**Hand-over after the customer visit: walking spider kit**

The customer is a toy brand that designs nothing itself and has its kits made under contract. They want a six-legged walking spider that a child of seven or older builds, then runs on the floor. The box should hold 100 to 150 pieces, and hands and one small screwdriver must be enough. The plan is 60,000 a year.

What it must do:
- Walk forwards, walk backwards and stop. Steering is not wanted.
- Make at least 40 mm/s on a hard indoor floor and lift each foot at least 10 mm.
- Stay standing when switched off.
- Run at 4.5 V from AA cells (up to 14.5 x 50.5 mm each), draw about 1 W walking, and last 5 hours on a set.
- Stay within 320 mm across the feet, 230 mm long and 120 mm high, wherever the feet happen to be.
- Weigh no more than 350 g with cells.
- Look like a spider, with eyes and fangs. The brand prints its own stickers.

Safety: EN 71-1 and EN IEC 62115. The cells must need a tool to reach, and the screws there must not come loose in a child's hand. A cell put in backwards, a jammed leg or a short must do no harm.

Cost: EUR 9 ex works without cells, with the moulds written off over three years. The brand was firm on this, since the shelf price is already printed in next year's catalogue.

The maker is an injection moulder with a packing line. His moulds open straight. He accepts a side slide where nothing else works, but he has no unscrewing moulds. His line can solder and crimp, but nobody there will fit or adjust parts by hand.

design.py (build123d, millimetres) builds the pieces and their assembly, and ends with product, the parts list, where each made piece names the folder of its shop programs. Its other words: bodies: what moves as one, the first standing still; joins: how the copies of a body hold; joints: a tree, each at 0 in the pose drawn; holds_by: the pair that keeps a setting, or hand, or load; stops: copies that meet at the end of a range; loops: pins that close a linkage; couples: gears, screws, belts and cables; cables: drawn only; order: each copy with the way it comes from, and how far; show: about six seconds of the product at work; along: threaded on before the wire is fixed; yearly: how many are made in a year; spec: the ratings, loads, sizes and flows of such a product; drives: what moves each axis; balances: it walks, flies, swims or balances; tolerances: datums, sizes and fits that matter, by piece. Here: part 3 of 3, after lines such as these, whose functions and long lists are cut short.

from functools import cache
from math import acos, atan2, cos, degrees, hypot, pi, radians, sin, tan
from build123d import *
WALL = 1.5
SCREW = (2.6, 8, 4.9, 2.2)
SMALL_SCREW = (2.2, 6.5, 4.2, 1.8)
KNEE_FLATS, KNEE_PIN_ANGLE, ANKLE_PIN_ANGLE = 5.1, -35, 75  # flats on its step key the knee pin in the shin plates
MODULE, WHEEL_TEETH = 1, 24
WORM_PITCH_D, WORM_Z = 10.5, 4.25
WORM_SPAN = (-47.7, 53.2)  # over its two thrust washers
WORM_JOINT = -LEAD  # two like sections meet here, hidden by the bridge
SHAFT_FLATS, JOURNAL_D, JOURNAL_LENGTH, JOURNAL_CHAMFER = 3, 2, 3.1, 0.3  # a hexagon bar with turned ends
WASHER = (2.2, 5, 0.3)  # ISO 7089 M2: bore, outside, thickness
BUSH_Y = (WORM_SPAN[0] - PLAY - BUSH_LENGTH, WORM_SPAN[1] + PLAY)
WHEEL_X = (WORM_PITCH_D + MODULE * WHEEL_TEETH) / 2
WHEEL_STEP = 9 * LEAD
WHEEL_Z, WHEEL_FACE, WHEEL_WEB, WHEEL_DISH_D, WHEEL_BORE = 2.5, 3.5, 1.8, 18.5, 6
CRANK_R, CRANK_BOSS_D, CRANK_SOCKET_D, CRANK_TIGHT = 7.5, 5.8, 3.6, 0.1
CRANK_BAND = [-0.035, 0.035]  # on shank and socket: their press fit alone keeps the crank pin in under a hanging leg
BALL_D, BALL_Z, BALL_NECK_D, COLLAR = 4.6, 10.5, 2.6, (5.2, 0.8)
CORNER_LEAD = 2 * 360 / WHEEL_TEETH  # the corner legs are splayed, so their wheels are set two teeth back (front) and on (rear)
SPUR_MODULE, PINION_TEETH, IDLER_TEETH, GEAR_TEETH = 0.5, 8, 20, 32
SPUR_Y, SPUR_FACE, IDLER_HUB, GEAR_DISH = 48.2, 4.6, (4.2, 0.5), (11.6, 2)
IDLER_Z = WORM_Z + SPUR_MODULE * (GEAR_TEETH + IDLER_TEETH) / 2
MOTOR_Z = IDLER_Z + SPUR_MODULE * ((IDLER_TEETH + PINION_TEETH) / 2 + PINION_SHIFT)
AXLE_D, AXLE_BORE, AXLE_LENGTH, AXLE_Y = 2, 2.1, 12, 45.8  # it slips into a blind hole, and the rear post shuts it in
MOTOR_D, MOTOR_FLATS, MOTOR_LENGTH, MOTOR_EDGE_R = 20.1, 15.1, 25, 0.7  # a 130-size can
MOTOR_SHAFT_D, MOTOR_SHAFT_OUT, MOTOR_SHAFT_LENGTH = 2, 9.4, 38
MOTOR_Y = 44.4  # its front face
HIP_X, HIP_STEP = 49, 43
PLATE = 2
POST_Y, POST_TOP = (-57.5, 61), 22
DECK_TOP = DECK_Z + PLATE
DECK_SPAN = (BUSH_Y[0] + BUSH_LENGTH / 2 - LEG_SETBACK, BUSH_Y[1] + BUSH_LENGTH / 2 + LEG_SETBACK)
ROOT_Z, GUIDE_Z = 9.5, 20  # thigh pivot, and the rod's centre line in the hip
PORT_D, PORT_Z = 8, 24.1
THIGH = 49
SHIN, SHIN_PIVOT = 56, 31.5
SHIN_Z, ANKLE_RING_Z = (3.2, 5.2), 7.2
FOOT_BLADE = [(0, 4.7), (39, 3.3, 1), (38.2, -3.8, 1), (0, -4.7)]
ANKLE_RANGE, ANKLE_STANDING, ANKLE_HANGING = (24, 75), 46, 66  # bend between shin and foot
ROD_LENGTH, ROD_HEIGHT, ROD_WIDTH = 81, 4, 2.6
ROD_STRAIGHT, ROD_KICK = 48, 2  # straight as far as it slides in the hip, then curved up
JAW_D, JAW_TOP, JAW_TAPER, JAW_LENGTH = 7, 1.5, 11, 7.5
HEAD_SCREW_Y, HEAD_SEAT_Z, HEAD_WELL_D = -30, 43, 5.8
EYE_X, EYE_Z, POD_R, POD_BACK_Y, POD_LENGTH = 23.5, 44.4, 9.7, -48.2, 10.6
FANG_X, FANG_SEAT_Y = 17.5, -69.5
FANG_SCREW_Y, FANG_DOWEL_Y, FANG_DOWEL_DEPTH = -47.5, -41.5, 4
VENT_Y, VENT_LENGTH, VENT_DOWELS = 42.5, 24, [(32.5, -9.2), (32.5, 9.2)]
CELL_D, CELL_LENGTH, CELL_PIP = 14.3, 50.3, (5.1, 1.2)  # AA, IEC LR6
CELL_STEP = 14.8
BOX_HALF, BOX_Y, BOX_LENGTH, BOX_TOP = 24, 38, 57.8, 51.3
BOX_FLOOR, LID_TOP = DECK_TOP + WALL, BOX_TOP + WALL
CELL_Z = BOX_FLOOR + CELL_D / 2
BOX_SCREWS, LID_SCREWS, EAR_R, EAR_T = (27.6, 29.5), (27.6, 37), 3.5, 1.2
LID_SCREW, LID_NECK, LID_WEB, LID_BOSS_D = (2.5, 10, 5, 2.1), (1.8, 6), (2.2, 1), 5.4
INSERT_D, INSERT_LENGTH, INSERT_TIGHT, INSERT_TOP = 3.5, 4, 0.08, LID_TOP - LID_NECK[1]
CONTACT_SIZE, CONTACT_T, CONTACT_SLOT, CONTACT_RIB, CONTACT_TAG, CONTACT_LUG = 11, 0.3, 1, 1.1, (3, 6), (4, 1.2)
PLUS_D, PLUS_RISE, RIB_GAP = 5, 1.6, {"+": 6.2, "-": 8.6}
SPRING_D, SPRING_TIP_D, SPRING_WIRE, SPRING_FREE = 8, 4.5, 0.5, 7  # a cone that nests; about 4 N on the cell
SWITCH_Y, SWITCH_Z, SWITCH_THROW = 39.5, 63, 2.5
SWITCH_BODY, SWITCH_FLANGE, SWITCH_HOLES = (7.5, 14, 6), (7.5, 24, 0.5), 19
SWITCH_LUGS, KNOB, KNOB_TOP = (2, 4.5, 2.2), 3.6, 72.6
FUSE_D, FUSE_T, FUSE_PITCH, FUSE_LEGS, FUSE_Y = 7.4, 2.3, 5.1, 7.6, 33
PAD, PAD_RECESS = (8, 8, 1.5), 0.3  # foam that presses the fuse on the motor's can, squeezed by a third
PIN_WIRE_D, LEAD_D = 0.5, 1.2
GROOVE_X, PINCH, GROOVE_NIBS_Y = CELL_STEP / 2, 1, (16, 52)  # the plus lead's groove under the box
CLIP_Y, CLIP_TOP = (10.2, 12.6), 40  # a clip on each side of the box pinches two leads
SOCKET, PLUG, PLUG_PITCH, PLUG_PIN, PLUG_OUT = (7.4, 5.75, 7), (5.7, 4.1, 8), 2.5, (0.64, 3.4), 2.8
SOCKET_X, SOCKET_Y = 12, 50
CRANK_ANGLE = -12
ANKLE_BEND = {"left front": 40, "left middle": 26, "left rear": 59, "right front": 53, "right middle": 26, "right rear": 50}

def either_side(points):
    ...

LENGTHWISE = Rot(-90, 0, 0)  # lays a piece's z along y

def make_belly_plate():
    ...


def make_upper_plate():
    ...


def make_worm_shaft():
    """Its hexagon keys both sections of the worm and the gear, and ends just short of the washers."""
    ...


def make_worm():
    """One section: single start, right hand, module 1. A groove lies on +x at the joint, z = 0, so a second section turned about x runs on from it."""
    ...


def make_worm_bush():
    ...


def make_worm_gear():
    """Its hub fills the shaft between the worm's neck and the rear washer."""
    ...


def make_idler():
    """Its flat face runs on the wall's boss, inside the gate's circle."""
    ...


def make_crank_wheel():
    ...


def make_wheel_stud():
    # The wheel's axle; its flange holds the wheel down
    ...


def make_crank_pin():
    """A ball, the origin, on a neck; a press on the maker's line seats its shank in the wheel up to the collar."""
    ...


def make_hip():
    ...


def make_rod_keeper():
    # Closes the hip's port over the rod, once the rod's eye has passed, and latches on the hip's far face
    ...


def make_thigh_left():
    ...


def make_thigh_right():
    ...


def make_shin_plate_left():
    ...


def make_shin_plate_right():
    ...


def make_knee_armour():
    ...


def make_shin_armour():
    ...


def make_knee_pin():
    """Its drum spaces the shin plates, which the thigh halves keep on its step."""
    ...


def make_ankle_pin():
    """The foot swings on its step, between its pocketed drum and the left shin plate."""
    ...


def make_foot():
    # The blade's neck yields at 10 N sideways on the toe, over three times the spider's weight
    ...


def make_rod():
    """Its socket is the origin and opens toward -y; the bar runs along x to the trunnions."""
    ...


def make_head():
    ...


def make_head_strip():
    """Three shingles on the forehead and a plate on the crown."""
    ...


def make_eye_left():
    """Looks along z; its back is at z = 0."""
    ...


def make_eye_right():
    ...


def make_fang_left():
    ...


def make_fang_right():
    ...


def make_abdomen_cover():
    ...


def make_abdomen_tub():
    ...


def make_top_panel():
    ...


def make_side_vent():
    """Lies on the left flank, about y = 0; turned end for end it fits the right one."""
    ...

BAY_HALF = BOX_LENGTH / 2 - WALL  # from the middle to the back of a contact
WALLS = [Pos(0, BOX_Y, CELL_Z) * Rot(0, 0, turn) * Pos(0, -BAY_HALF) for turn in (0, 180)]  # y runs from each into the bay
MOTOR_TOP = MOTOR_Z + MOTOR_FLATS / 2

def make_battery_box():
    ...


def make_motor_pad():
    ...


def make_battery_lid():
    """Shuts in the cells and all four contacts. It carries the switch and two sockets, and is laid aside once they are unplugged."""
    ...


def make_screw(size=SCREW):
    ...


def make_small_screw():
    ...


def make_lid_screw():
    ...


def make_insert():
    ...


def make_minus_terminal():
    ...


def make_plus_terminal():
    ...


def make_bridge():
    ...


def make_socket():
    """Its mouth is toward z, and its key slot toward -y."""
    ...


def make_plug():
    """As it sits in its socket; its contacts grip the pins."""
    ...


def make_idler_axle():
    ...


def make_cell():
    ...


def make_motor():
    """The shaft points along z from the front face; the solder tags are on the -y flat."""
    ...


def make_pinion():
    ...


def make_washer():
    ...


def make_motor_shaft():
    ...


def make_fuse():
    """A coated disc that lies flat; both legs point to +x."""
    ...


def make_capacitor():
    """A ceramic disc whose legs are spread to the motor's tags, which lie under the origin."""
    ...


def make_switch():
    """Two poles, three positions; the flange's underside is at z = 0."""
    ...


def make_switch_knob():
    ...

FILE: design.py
# ---------------------------------------------------------------- the pose
class Leg:
    """Where the links of one leg stand at its crank's angle."""

    def __init__(self, number, name):
        self.number, self.name = number, name
        self.side = 1 if name.startswith("left") else -1
        row = ("front", "middle", "rear").index(name.split()[1]) - 1
        # Two tripods, half a turn apart; across the worm the thread is half a tooth further on
        self.beat = CRANK_ANGLE + 180 * ((row != 0) == (self.side > 0)) + 180 / WHEEL_TEETH * (self.side < 0)
        self.phase = self.beat + row * CORNER_LEAD
        self.seat = Pos(self.side * WHEEL_X, row * WHEEL_STEP)
        self.wheel = self.seat * Pos(0, 0, WHEEL_Z) * Rot(0, 0, self.phase if self.side > 0 else 180 - self.phase)
        self.pin = self.wheel * Pos(CRANK_R, 0, BALL_Z - WHEEL_Z)
        out = Vector(self.side * HIP_X, row * HIP_STEP, BALL_Z) - self.pin.position
        self.hip = Pos(self.side * HIP_X, row * HIP_STEP) * Rot(0, 0, degrees(atan2(out.Y, out.X)))
        self.plane = self.hip * Rot(90, 0, 0)
        self.slope = degrees(atan2(GUIDE_Z - BALL_Z, out.length))
        self.rod = self.plane * Pos(-out.length, BALL_Z) * Rot(0, 0, self.slope)
        self.pivot = self.rod * Pos(ROD_LENGTH, ROD_KICK)
        u, z, _ = ((self.plane * Pos(0, ROOT_Z)).inverse() * self.pivot).position
        reach = hypot(u, z)
        rise = degrees(atan2(z, u) + acos((THIGH ** 2 + reach ** 2 - SHIN_PIVOT ** 2) / (2 * THIGH * reach)))
        knee = degrees(acos((THIGH ** 2 + SHIN_PIVOT ** 2 - reach ** 2) / (2 * THIGH * SHIN_PIVOT)))
        self.thigh = self.plane * Pos(0, ROOT_Z) * Rot(0, 0, rise)
        self.shin = self.thigh * Pos(THIGH, 0) * Rot(0, 0, knee - 180)
        self.foot = self.shin * Pos(SHIN, 0) * Rot(0, 0, -ANKLE_BEND[name])


LEGS = [Leg(number, name) for number, name in enumerate(ANKLE_BEND, 1)]
STAND = Pos(0, 0, -min((leg.foot * Pos(x, y)).position.Z for leg in LEGS for x, y, *_ in FOOT_BLADE) - 0.15)  # lifts the belly off the floor
WORM_ANGLE = WHEEL_TEETH * CRANK_ANGLE
WORM = STAND * Pos(0, 0, WORM_Z) * LENGTHWISE
MOTOR = STAND * Pos(0, MOTOR_Y, MOTOR_Z) * LENGTHWISE
IDLER = Rot(0, 0, (180 - WORM_ANGLE * GEAR_TEETH) / IDLER_TEETH)
ROTOR = Rot(0, 0, WORM_ANGLE * GEAR_TEETH / PINION_TEETH)
WORM_PLACE = WORM * Rot(0, 0, WORM_ANGLE)
SWITCH = STAND * Pos(0, SWITCH_Y, SWITCH_Z)
TAG_Y, TAG_Z = MOTOR_Y - MOTOR_LENGTH + 1.3, MOTOR_TOP + 0.8  # on top of the motor's tags
SOCKETS = [Pos(x, y, LID_TOP + SOCKET[1] / 2) * LENGTHWISE for x, y in either_side([(SOCKET_X, SOCKET_Y)])]  # for the cells, and for the motor
CELLS = [Pos(x, BOX_Y, CELL_Z) * Rot(-90 if x else 90, 0, 0) * Pos(0, 0, BAY_HALF - PLUS_RISE - CELL_LENGTH) for x in (CELL_STEP, 0, -CELL_STEP)]

if __name__ == "__main__":
    wheel, stud, crank_pin, bush, screw, small_screw, cell, vent = (make() for make in (
        make_crank_wheel, make_wheel_stud, make_crank_pin, make_worm_bush, make_screw, make_small_screw, make_cell, make_side_vent))
    worm, washer, bridge, socket, plug, lid_screw, insert = (make() for make in (
        make_worm, make_washer, make_bridge, make_socket, make_plug, make_lid_screw, make_insert))
    hip, keeper, rod, thigh_left, thigh_right, plate_left, plate_right = (make() for make in (
        make_hip, make_rod_keeper, make_rod, make_thigh_left, make_thigh_right, make_shin_plate_left, make_shin_plate_right))
    knee_armour, shin_armour, knee_pin, ankle_pin, foot = (make() for make in (make_knee_armour, make_shin_armour, make_knee_pin, make_ankle_pin, make_foot))
    assembly = Compound(children=[
        STAND * make_belly_plate(),  # Belly plate-1
        STAND * make_upper_plate(),  # Upper plate-1
        *[WORM_PLACE * Pos(0, 0, WORM_JOINT) * Rot(turn, 0, 0) * worm for turn in (180, 0)],  # Worm
        WORM_PLACE * make_worm_shaft(),  # Worm shaft-1
        *[WORM * Pos(0, 0, y) * washer for y in (WORM_SPAN[0], WORM_SPAN[1] - WASHER[2])],  # Thrust washer
        *[WORM * Pos(0, 0, y) * Rot(0, 0, -90) * bush for y in BUSH_Y],  # Worm bush
        WORM_PLACE * Pos(0, 0, SPUR_Y) * make_worm_gear(),  # Worm gear-1
        STAND * Pos(0, SPUR_Y, IDLER_Z) * LENGTHWISE * IDLER * make_idler(),  # Idler-1
        STAND * Pos(0, AXLE_Y, IDLER_Z) * LENGTHWISE * make_idler_axle(),  # Idler axle-1
        MOTOR * make_motor(),  # Motor-1
        MOTOR * make_motor_shaft(),  # Motor shaft-1
        MOTOR * Pos(0, 0, SPUR_Y - MOTOR_Y) * ROTOR * make_pinion(),  # Pinion-1
        *[STAND * leg.wheel * wheel for leg in LEGS],  # Crank wheel
        *[STAND * leg.seat * stud for leg in LEGS],  # Wheel stud
        *[STAND * leg.pin * crank_pin for leg in LEGS],  # Crank pin
        *[STAND * leg.hip * hip for leg in LEGS],  # Hip
        *[STAND * leg.hip * keeper for leg in LEGS],  # Rod keeper
        *[STAND * leg.rod * rod for leg in LEGS],  # Rod
        *[STAND * leg.thigh * thigh_left for leg in LEGS],  # Thigh left
        *[STAND * leg.thigh * thigh_right for leg in LEGS],  # Thigh right
        *[STAND * leg.shin * plate_left for leg in LEGS],  # Shin plate left
        *[STAND * leg.shin * plate_right for leg in LEGS],  # Shin plate right
        *[STAND * leg.shin * knee_armour for leg in LEGS],  # Knee armour
        *[STAND * leg.shin * shin_armour for leg in LEGS],  # Shin armour
        *[STAND * leg.shin * Rot(0, 0, KNEE_PIN_ANGLE) * knee_pin for leg in LEGS],  # Knee pin
        *[STAND * leg.shin * Pos(SHIN, 0) * Rot(0, 0, ANKLE_PIN_ANGLE) * ankle_pin for leg in LEGS],  # Ankle pin
        *[STAND * leg.foot * foot for leg in LEGS],  # Foot
        STAND * make_head(),  # Head-1
        STAND * make_head_strip(),  # Head strip-1
        STAND * Pos(EYE_X, POD_BACK_Y, EYE_Z) * Rot(90, 0, 0) * make_eye_left(),  # Eye left-1
        STAND * Pos(-EYE_X, POD_BACK_Y, EYE_Z) * Rot(90, 0, 0) * make_eye_right(),  # Eye right-1
        STAND * make_fang_left(),  # Fang left-1
        STAND * make_fang_right(),  # Fang right-1
        STAND * make_abdomen_tub(),  # Abdomen tub-1
        STAND * make_abdomen_cover(),  # Abdomen cover-1
        STAND * make_top_panel(),  # Top panel-1
        *[STAND * Pos(0, VENT_Y) * Rot(0, 0, turn) * vent for turn in (0, 180)],  # Side vent
        STAND * make_battery_box(),  # Battery box-1
        STAND * make_battery_lid(),  # Battery lid-1
        STAND * Pos(0, FUSE_Y, DECK_TOP + PAD_RECESS - PAD[2]) * make_motor_pad(),  # Motor pad-1
        STAND * WALLS[0] * Pos(CELL_STEP, 0) * make_minus_terminal(),  # Minus terminal-1
        STAND * WALLS[1] * Pos(CELL_STEP, 0) * make_plus_terminal(),  # Plus terminal-1
        *[STAND * wall * Pos(-CELL_STEP / 2, 0) * Rot(0, turn, 0) * bridge for wall, turn in zip(WALLS, (0, 180))],  # Bridge
        *[STAND * place * cell for place in CELLS],  # Cell
        *[STAND * place * socket for place in SOCKETS],  # Socket
        *[STAND * place * plug for place in SOCKETS],  # Plug
        STAND * Pos(0, FUSE_Y, MOTOR_TOP) * make_fuse(),  # Fuse-1
        STAND * Pos(0, TAG_Y, TAG_Z) * make_capacitor(),  # Capacitor-1
        SWITCH * make_switch(),  # Switch-1
        SWITCH * make_switch_knob(),  # Switch knob-1
        *[STAND * leg.seat * Rot(180, 0, 0) * screw for leg in LEGS],  # Screw
        *[STAND * Pos(x, FANG_SCREW_Y, PLATE) * screw for x in (FANG_X, -FANG_X)],  # Screw
        *[STAND * Pos(0, y, POST_TOP + PLATE) * screw for y in POST_Y],  # Screw
        *[STAND * Pos(x, y, BOX_FLOOR + EAR_T) * screw for x, y in either_side([BOX_SCREWS])],  # Screw
        STAND * Pos(0, HEAD_SCREW_Y, HEAD_SEAT_Z + WALL) * screw,  # Screw-13
        *[STAND * Pos(x, y, INSERT_TOP) * insert for x, y in either_side([LID_SCREWS])],  # Insert
        *[STAND * Pos(x, y, LID_TOP) * lid_screw for x, y in either_side([LID_SCREWS])],  # Lid screw
        *[SWITCH * Pos(0, end * SWITCH_HOLES / 2, SWITCH_FLANGE[2]) * small_screw for end in (-1, 1)],  # Switch screw
    ])


# ---------------------------------------------------------------- product
def point(place, *at):
    return [round(v, 3) for v in (STAND * place * Pos(*at or (0, 0, 0))).position]


def way(place, *along):
    return [round(v, 5) for v in (place * Pos(*along)).position - place.position]


def moulded(material, finish, *names):
    return {name: {"folder": name.lower().replace(" ", "_"), "material": material, "finish": finish} for name in names}


def copies(number, *names):
    return [f"{name}-{number}" for name in names]


def put(name, along, travel):
    return {"put": [name] if isinstance(name, str) else name, "from": along, "travel": travel}


def lead(colour, *route):
    return {"d": LEAD_D, "finish": f"{colour} plastic", "through": [["chassis", point(HERE, *at), along] for at, along in route]}


def lug(side, row, face=1, lower=1.1):
    """On the outer (1) or inner (-1) face of one of the switch's six lugs."""
    return side * (SWITCH_LUGS[0] + face * 0.25), SWITCH_Y + row * SWITCH_LUGS[1], SWITCH_Z - SWITCH_BODY[2] - lower


def to_plug(side, upper):
    # Round the box's corner, through its clip and along the lid; this loop lets the lid lift 40 mm with its plugs in
    shift = upper * (LEAD_D + 0.1)
    z, x, bend, run = BOX_FLOOR + 0.8 + shift, BOX_HALF + 0.12 + PINCH / 2, 5.3 - shift, BOX_HALF - 1.4 - shift
    y, hole, end = CLIP_Y[1] + bend, SOCKET_X + (upper - 0.5) * PLUG_PITCH, SOCKET_Y + SOCKET[2] + PLUG_OUT
    route = [((x - 4.2, CLIP_Y[0] - 4, z), LEFT), ((x, CLIP_Y[0] + 0.2, z), AFT), ((x, CLIP_Y[1], z), AFT), ((x + 0.4, y, z + bend), UP),
             ((x + 0.4, y, BOX_TOP - 1), UP), ((run + 0.8, y + 4.5, LID_TOP + 2), [-0.5, 1, 0]), ((run, y + 12, LID_TOP + 1.3), AFT),
             ((run, end, LID_TOP + 1.3), AFT), (((run + hole) / 2, end + (run - hole) / 2, LID_TOP + 2), RIGHT), ((hole, end, LID_TOP + SOCKET[1] / 2), AHEAD)]
    return [((side * a, b, c), [side * along[0], *along[1:]]) for (a, b, c), along in route]


def socket_pin(side, outer):
    return side * (SOCKET_X + (outer - 0.5) * PLUG_PITCH), SOCKET_Y - PLUG_PIN[1], LID_TOP + SOCKET[1] / 2


def wiring():
    # Box, motor and lid come wired: two leads and a plug on box and motor, and six short leads on the lid
    front, rear, tag = BOX_Y - BAY_HALF, BOX_Y + BAY_HALF, DECK_TOP - 2
    groove, legs, beside = DECK_TOP + LEAD_D / 2 + 0.1, MOTOR_TOP + FUSE_T / 2 + 1, CONTACT_T + LEAD_D / 2
    leads = [lead("red", ((-CELL_STEP, rear - beside, tag), LEFT), ((GROOVE_X - 4.5, rear, tag + 0.6), LEFT), ((GROOVE_X, rear - 4.4, tag + 1.2), AHEAD),
                  ((GROOVE_X, DECK_SPAN[1] - 0.5, groove), AHEAD), ((GROOVE_X, MOTOR_Y - 1, groove), AHEAD), ((GROOVE_X, FUSE_Y + FUSE_PITCH / 2, legs), AHEAD)),
             lead("red", ((GROOVE_X, FUSE_Y - FUSE_PITCH / 2, legs), AHEAD), ((GROOVE_X, TAG_Y + 2, groove), AHEAD), ((GROOVE_X, front - 1.2, groove), AHEAD),
                  ((GROOVE_X + 4.6, front - 5.6, groove + 1.8), [1, 0, 0.35]), *to_plug(1, 1)),
             lead("black", ((CELL_STEP - 1.2, front - LEAD_D / 2, tag - 0.5), [-0.2, -1, 0.2]), ((CELL_STEP + 0.4, front - 5.2, DECK_TOP + 0.3), [0.7, -0.3, 0.6]), *to_plug(1, 0))]
    for side, colour in ((1, "blue"), (-1, "white")):
        leads.append(lead(colour, ((side * 6.2, TAG_Y - 1, TAG_Z - 0.15), AHEAD), ((side * 4, front + 0.5, tag + 0.2), AHEAD),
                          ((side * 4 - 2, front - 4.6, groove + 0.6), [-0.7, -0.4, 0.6]), *to_plug(-1, side > 0)))
        start, end = lug(side, 1, -1, 1.1 - side * 0.65), lug(-side, -1, -1, 1.1 - side * 0.65)
        across_switch = [round(v, 4) for v in (Vector(end) - Vector(start)).normalized()]
        leads.append(lead("yellow", (start, across_switch), (end, across_switch)))
    under_lugs = LID_TOP + LEAD_D / 2 + 0.1
    return leads + [lead("black", (socket_pin(1, 0), [-0.7, -0.7, 0]), (lug(1, 1), RIGHT)), lead("red", (socket_pin(1, 1), AHEAD), (lug(1, -1), RIGHT)),
                    lead("white", (socket_pin(-1, 0), AHEAD), (lug(-1, 0), LEFT)),
                    lead("blue", (socket_pin(-1, 1), AHEAD), ((-4, SWITCH_Y, under_lugs), LEFT), (lug(1, 0, 0, SWITCH_LUGS[2] + 0.55), [1, 0, 0.35]))]


def leg_joints(leg):
    name, across_leg, bend = leg.name, way(leg.plane, 0, 0, 1), ANKLE_BEND[leg.name]
    hinge = lambda joint, on, moves, place, axis=across_leg: {"name": f"{name} {joint}", "type": "hinge", "on": on, "moves": f"{name} {moves}",
            "at": point(place), "axis": axis}
    return [hinge("crank", "chassis", "wheel", leg.wheel, UP),
            hinge("swing", "chassis", "hip", leg.hip * Pos(0, 0, ROOT_Z), UP),
            hinge("root", f"{name} hip", "thigh", leg.thigh),
            hinge("knee", f"{name} thigh", "shin", leg.shin),
            {**hinge("ball", f"{name} wheel", "rod", leg.pin, UP), "type": "ball"},
            {**hinge("ankle", f"{name} shin", "foot", leg.foot), "range": [bend - ANKLE_RANGE[1], bend - ANKLE_RANGE[0]], "holds_by": "load"}]


def leg_bodies(leg):
    parts = {"wheel": ["Crank wheel", "Crank pin"], "hip": ["Hip", "Rod keeper"], "thigh": ["Thigh left", "Thigh right"], "rod": ["Rod"], "foot": ["Foot"],
             "shin": ["Shin plate left", "Shin plate right", "Knee armour", "Shin armour", "Knee pin", "Ankle pin"]}
    return {f"{leg.name} {body}": copies(leg.number, *names) for body, names in parts.items()}


def leg_joins(leg):
    plates, thighs = ("Shin plate left", "Shin plate right"), ("Thigh left", "Thigh right")
    pairs = [("Crank pin", "Crank wheel", "press"), ("Rod", "Crank pin", "snap"), ("Rod keeper", "Hip", "snap")]
    pairs += [(piece, plate, "snap") for piece in ("Ankle pin", "Knee armour", "Shin armour") for plate in plates]
    # The barbs of hip and knee pin, and the rod's lips, only keep the joint together: it turns freely behind them
    pairs += [(peg, thigh, "snap") for peg in ("Hip", "Knee pin") for thigh in thighs]
    return [[*copies(leg.number, a, b), how] for a, b, how in pairs] + [[f"Hip-{leg.number}", plate, "snap"] for plate in ("Belly plate-1", "Upper plate-1")]


def leg_steps(leg):
    """A leg is built aside without its thigh, whose guard would stand in the upper plate's way."""
    n, side, back, out = leg.number, way(leg.plane, 0, 0, 1), way(leg.shin, 0, 1, 0), way(leg.hip, 1, 0, 0)
    return [{"group": f"{leg.name} leg", "steps": [
        {"put": [f"Hip-{n}"]},
        {"put": [f"Rod-{n}"], "turn": {"at": point(leg.hip, 0, 0, GUIDE_Z), "axis": side, "angle": -round(leg.slope, 2)},
         "path": [[0, 0, PORT_Z - GUIDE_Z + (ROD_HEIGHT / 2 - JAW_TOP) / 2], [round(60 * v, 2) for v in out]]},
        put(f"Rod keeper-{n}", [-v for v in out], 10),
        put(f"Shin plate right-{n}", [-v for v in side], 12),
        put(copies(n, "Knee pin", "Ankle pin"), side, 25),
        put(f"Foot-{n}", side, 20),
        put(f"Shin plate left-{n}", side, 20),
        put(copies(n, "Knee armour", "Shin armour"), back, 25)]},
        put(f"@{leg.name} leg", UP, 30)]


def stride(start, end):
    """A walk, counted in half turns of the cranks. At its end one tripod stands, and the feet of the other hang."""
    hanging = lambda leg: cos(radians(leg.beat + 180 * end)) > 0
    ankles = {f"{leg.name} ankle": ANKLE_BEND[leg.name] - (ANKLE_HANGING if hanging(leg) else ANKLE_STANDING) for leg in LEGS}
    return {"move": {CRANK: 180 * end, **ankles}, "seconds": abs(end - start) / 2, "steady": True}


UP, DOWN, AFT, AHEAD, LEFT, RIGHT = [0, 0, 1], [0, 0, -1], [0, 1, 0], [0, -1, 0], [1, 0, 0], [-1, 0, 0]
HERE = Location()
MOTOR_RPM, MOTOR_RATED, MOTOR_STALL = 5700, 0.0009, 0.0028  # N m; the stall is what cells and fuse allow
MOTOR_NAME = f"130-size DC motor with knurled shaft, 1.5 to 6 V, {MOTOR_RPM} rpm at 4.5 V"
SWITCH_NAME = "slide switch, two poles, on-off-on, 50 V 1 A"
REDUCTION = WHEEL_TEETH * GEAR_TEETH / PINION_TEETH
EFFICIENCY = 0.3  # of spur stage and worm together, greased
GREASE = "0.5 g of silicone grease for plastics, from the kit's sachet"
CRANK = "left middle crank"
CONTACTS = ["Minus terminal-1", "Plus terminal-1", "Bridge-1", "Bridge-2"]
SPRING_PLATE = {"material": "spring steel", "finish": "nickel", "flexible": True}
numbered = lambda name, first, last: [f"{name}-{n}" for n in range(first, last + 1)]

product = {
    "name": "Six-legged walking spider kit",
    "yearly": 60000,
    "pieces": {
        **moulded("ABS", "#c9cccd plastic", "Belly plate", "Upper plate"),
        **moulded("ABS", "#575e5e plastic", "Thigh left", "Thigh right", "Shin plate left", "Shin plate right", "Knee armour", "Shin armour", "Foot"),
        **moulded("acetal (POM)", "#575e5e plastic", "Hip", "Knee pin", "Ankle pin", "Rod keeper"),
        **moulded("PA6-GF30", "#aeb3b3 plastic", "Rod"),
        **moulded("PA6", "#aeb3b3 plastic", "Worm bush"),
        **moulded("acetal (POM)", "#aeb3b3 plastic", "Wheel stud"),
        **moulded("acetal (POM)", "#f2b818 plastic", "Worm", "Crank pin"),
        **moulded("PA6", "#f2b818 plastic", "Crank wheel"),
        **moulded("acetal (POM)", "white plastic", "Worm gear"),
        **moulded("PA6", "white plastic", "Idler"),
        **moulded("ABS", "#d8161c plastic", "Head", "Abdomen cover", "Abdomen tub"),
        **moulded("ABS", "#222426 plastic", "Head strip", "Eye left", "Eye right", "Fang left", "Fang right", "Top panel", "Side vent", "Battery box",
                  "Battery lid"),
        "Worm shaft": {"folder": "worm_shaft", "material": "stainless steel 303", "finish": "stainless steel"},
        "Motor pad": {"folder": "motor_pad", "material": "foam", "finish": "black foam"},  # adhesive on both faces; drawn unsqueezed
        "Pinion": {"bought": f"motor pinion, {PINION_TEETH} teeth, module {SPUR_MODULE}, for a {MOTOR_SHAFT_D} mm shaft", "material": "acetal (POM)",
                   "finish": "white plastic"},
        "Thrust washer": {"bought": f"ISO7089 M{JOURNAL_D}"},
        "Minus terminal": {"bought": f"AA battery contact with tag, minus, coil spring {SPRING_FREE} mm free", **SPRING_PLATE, "grams": 0.5},
        "Plus terminal": {"bought": "AA battery contact with tag, plus", **SPRING_PLATE, "grams": 0.4},
        "Bridge": {"bought": f"AA battery contact, double, coil spring {SPRING_FREE} mm free", **SPRING_PLATE, "grams": 0.9},
        "Socket": {"bought": "XH connector, 2-way header, 3 A", "material": "PA6", "finish": "white plastic", "grams": 0.2},
        "Plug": {"bought": "XH connector, 2-way crimp plug, 3 A", "material": "PA6", "finish": "white plastic", "grams": 0.2},
        "Insert": {"bought": f"INSERT M{LID_SCREW[0]}x{INSERT_LENGTH}"},
        "Lid screw": {"bought": f"captive pan-head screw M{LID_SCREW[0]}x{LID_SCREW[1]}, necked shank", "material": "steel", "finish": "zinc steel",
                      "threads": [{"male": True, "d": LID_SCREW[0], "pitch": 0.45, "from": [0, 0, -LID_NECK[1]], "to": [0, 0, -LID_SCREW[1]]}]},
        "Idler axle": {"bought": f"ISO2338 {AXLE_D}x{AXLE_LENGTH}"},
        "Screw": {"bought": f"TAPPING {SCREW[0]}x{SCREW[1]}"},
        "Switch screw": {"bought": f"TAPPING {SMALL_SCREW[0]}x{SMALL_SCREW[1]}"},
        "Cell": {"bought": "CELL AA"},
        "Motor": {"bought": MOTOR_NAME, "material": "steel", "finish": "zinc steel", "grams": 16},
        "Motor shaft": {"bought": MOTOR_NAME, "material": "steel", "finish": "steel", "grams": 1},
        "Fuse": {"bought": "PTC resettable fuse 16 V, holds 0.3 A", "material": "PA6", "finish": "#d9a520 plastic", "grams": 0.3},
        "Capacitor": {"bought": "ceramic disc capacitor 100 nF 50 V", "material": "PA6", "finish": "#b5651d plastic", "grams": 0.1},
        "Switch": {"bought": SWITCH_NAME, "material": "steel", "finish": "zinc steel", "grams": 1.8},
        "Switch knob": {"bought": SWITCH_NAME, "material": "PA6", "finish": "black plastic", "grams": 0.3},
    },
    "tolerances": {"Crank pin": {"features": [{"at": [0, 0, WHEEL_Z + WHEEL_FACE / 2 - BALL_Z], "d": CRANK_SOCKET_D + CRANK_TIGHT, "size": CRANK_BAND}]},
                   "Crank wheel": {"features": [{"at": [CRANK_R, 0, WHEEL_FACE / 2], "d": CRANK_SOCKET_D, "size": CRANK_BAND}]}},
    "bodies": {"chassis": ["Belly plate-1"], "worm": ["Worm shaft-1", *numbered("Worm", 1, 2), "Worm gear-1", *numbered("Thrust washer", 1, 2)],
               "idler": ["Idler-1"], "rotor": ["Motor shaft-1", "Pinion-1"], "knob": ["Switch knob-1"], **{body: parts for leg in LEGS for body, parts in leg_bodies(leg).items()}},
    "joins": [["Pinion-1", "Motor shaft-1", "press"], ["Motor pad-1", "Battery box-1", "glue"], ["Fuse-1", "Motor pad-1", "glue"],
              *[[piece, "Head-1", "snap"] for piece in copies(1, "Head strip", "Eye left", "Eye right")],
              *[[piece, "Abdomen cover-1", "snap"] for piece in ("Abdomen tub-1", "Top panel-1", "Side vent-1", "Side vent-2")],
              *[join for n in (1, 2) for join in ([f"Insert-{n}", "Battery box-1", "press"], [f"Socket-{n}", "Battery lid-1", "glue"],
                                                  [f"Plug-{n}", f"Socket-{n}", "press"])],
              ["Capacitor-1", "Motor-1", "solder"],
              *[join for leg in LEGS for join in leg_joins(leg)]],
    "joints": [*[joint for leg in LEGS for joint in leg_joints(leg)],
               *[{"name": name, "type": "hinge", "on": "chassis", "moves": body, "at": point(HERE, 0, SPUR_Y + SPUR_FACE / 2, z), "axis": AFT}
                 for name, body, z in (("worm", "worm", WORM_Z), ("idler", "idler", IDLER_Z), ("motor", "rotor", MOTOR_Z))],
               {"name": "switch", "type": "slide", "on": "chassis", "moves": "knob", "at": point(HERE, 0, SWITCH_Y, SWITCH_Z), "axis": AHEAD,
                "range": [-SWITCH_THROW, SWITCH_THROW], "holds_by": ["Switch knob-1", "Switch-1"]}],
    "stops": [*[{"joint": "switch", "at": end, "between": ["Switch knob-1", "Switch-1"]} for end in (-SWITCH_THROW, SWITCH_THROW)],
              *[{"joint": f"{leg.name} ankle", "at": ANKLE_BEND[leg.name] - end, "between": copies(leg.number, "Foot", "Shin plate left")}
                for leg in LEGS for end in ANKLE_RANGE]],
    "loops": [loop for leg in LEGS for loop in (
        *[{"between": [f"{leg.name} rod", f"{leg.name} shin"], "at": point(leg.pivot, 0, 0, side * sum(SHIN_Z) / 2), "axis": way(leg.plane, 0, 0, 1)}
          for side in (1, -1)],
        {"between": [f"{leg.name} rod", f"{leg.name} hip"], "type": "slot", "at": point(leg.hip, 0, 0, GUIDE_Z), "axis": way(leg.plane, 0, 0, 1),
         "along": way(leg.rod, 1, 0, 0)})],
    # Power runs from the motor through idler and worm to all six wheels; the train is listed backward from one crank
    "couples": [{"follows": "worm", "drive": CRANK, "ratio": WHEEL_TEETH, "between": ["Worm-2", "Crank wheel-2"]},
                {"follows": "idler", "drive": "worm", "ratio": -GEAR_TEETH / IDLER_TEETH, "between": ["Idler-1", "Worm gear-1"]},
                {"follows": "motor", "drive": "idler", "ratio": -IDLER_TEETH / PINION_TEETH, "between": ["Pinion-1", "Idler-1"]},
                *[{"follows": f"{leg.name} crank", "drive": "worm", "ratio": leg.side / WHEEL_TEETH,
                   "between": [f"Crank wheel-{leg.number}", "Worm-1" if "front" in leg.name else "Worm-2"]}
                  for leg in LEGS if f"{leg.name} crank" != CRANK]],
    # Geared down 96 to 1, the cranks turn at 59 rpm. Walking takes 16 mN m on average and 50 at most. The worm locks itself.
    # All six cranks share the torque that is listed for this one
    "drives": [{"joint": CRANK, "by": ["Motor-1", "Motor shaft-1"], "rated": round(MOTOR_RATED * REDUCTION * EFFICIENCY, 3),
                "peak": round(MOTOR_STALL * REDUCTION * EFFICIENCY, 3), "speed": round(MOTOR_RPM * 6 / REDUCTION)}],
    # One rail: three AA cells in series, 4.5 V, 0.2 A walking and 0.47 A stalled, on 28 AWG leads. No board, brake or sensor.
    # Plus terminal, fuse, red lead, left plug, left front lug of the switch; minus terminal, black lead, left plug, left rear lug.
    # Two yellow links cross to the right lugs. The middle lugs feed the motor's tags through the right plug, by the blue and the white lead.
    # The knob's ends are forward and reverse; its middle opens both poles and is the stop. The capacitor bridges the tags.
    # The fuse lies on the motor's can. It trips at 0.6 A cold and at 0.4 A near 60 C, so it opens on a short, and on a stall as the can warms.
    # All metal ahead of the fuse lies under the screwed lid, but for the two tags, which are 60 mm apart, the minus one in a pocket.
    "cables": wiring(),
    # It is a walker, so its feet leave the floor in turn; it has no sensor and does not balance actively.
    "balances": True,
    "order": [
        {"put": ["Belly plate-1"]},
        put(copies(1, "Fang left", "Fang right"), DOWN, 20), put(numbered("Screw", 7, 8), UP, 15),
        {"group": "worm", "steps": [{"put": ["Worm shaft-1"]}, put("Worm-1", AHEAD, 55), put("Worm-2", AFT, 65), put("Worm gear-1", AFT, 18),
                                    put("Thrust washer-1", AHEAD, 6), put("Thrust washer-2", AFT, 6), put("Worm bush-1", AHEAD, 8), put("Worm bush-2", AFT, 8)]},
        {**put("@worm", UP, 35), "grease": f"thread, gear, journals and washers; {GREASE}"},
        *[step for leg in LEGS for step in (
            {"group": f"{leg.name} wheel", "steps": [{"put": [f"Crank wheel-{leg.number}"]}, put(f"Crank pin-{leg.number}", UP, 6)]},
            {**put(f"@{leg.name} wheel", UP, 25), "grease": "bore, track, ball and rod guide"})],
        put(numbered("Wheel stud", 1, 6), UP, 25), put(numbered("Screw", 1, 6), DOWN, 15),
        *[step for leg in LEGS for step in leg_steps(leg)],
        {"group": "deck", "steps": [{"put": ["Upper plate-1"]}, put("Idler-1", UP, 30), put("Idler axle-1", AFT, 22)]},
        put("@deck", UP, 70), put(numbered("Screw", 9, 10), UP, 25),
        {"group": "motor", "steps": [{"put": ["Motor-1", "Motor shaft-1"]}, put("Pinion-1", AFT, 10), put("Capacitor-1", UP, 8)]},
        put("@motor", UP, 30),
        put("Abdomen tub-1", UP, 50),
        {"group": "box", "steps": [{"put": ["Battery box-1"]}, put(numbered("Insert", 1, 2), UP, 12), put(CONTACTS, UP, 22),
                                   put("Motor pad-1", DOWN, 8), put("Fuse-1", DOWN, 8)]},
        put("@box", UP, 30), put(numbered("Screw", 11, 12), UP, 25), put(numbered("Cell", 1, 3), UP, 25),
        {"group": "lid", "steps": [{"put": ["Battery lid-1"]}, put(["Switch-1", "Switch knob-1"], UP, 15), put(numbered("Switch screw", 1, 2), UP, 20),
                                   put(numbered("Socket", 1, 2), UP, 8)]},
        put("@lid", UP, 15), put(numbered("Lid screw", 1, 2), UP, 25), put(numbered("Plug", 1, 2), AFT, 12),
        {"group": "cover", "steps": [{"put": ["Abdomen cover-1"]}, put(["Top panel-1", "Side vent-1", "Side vent-2"], UP, 30)]},
        put("@cover", UP, 45),
        {"group": "head", "steps": [{"put": ["Head-1"]}, put(copies(1, "Eye left", "Eye right"), UP, 32)]},
        put("@head", UP, 70), put("Screw-13", UP, 25), put("Head strip-1", UP, 35),
        *[put(f"Thigh {hand}-{leg.number}", way(leg.plane, 0, 0, side), 8) for leg in LEGS for hand, side in (("left", 1), ("right", -1))],
    ],
    "show": [{"move": {"switch": SWITCH_THROW}, "seconds": 0.3}, stride(0, 1), stride(1, 2), stride(2, 5),
             {"move": {"switch": -SWITCH_THROW}, "seconds": 0.5}, stride(5, 1), {"move": {"switch": 0}, "seconds": 0.3}],
    "spec": {"size": [240, 200, 100], "grams": 290, "volts": 4.5, "watts": 1, "run_hours": 5},
}
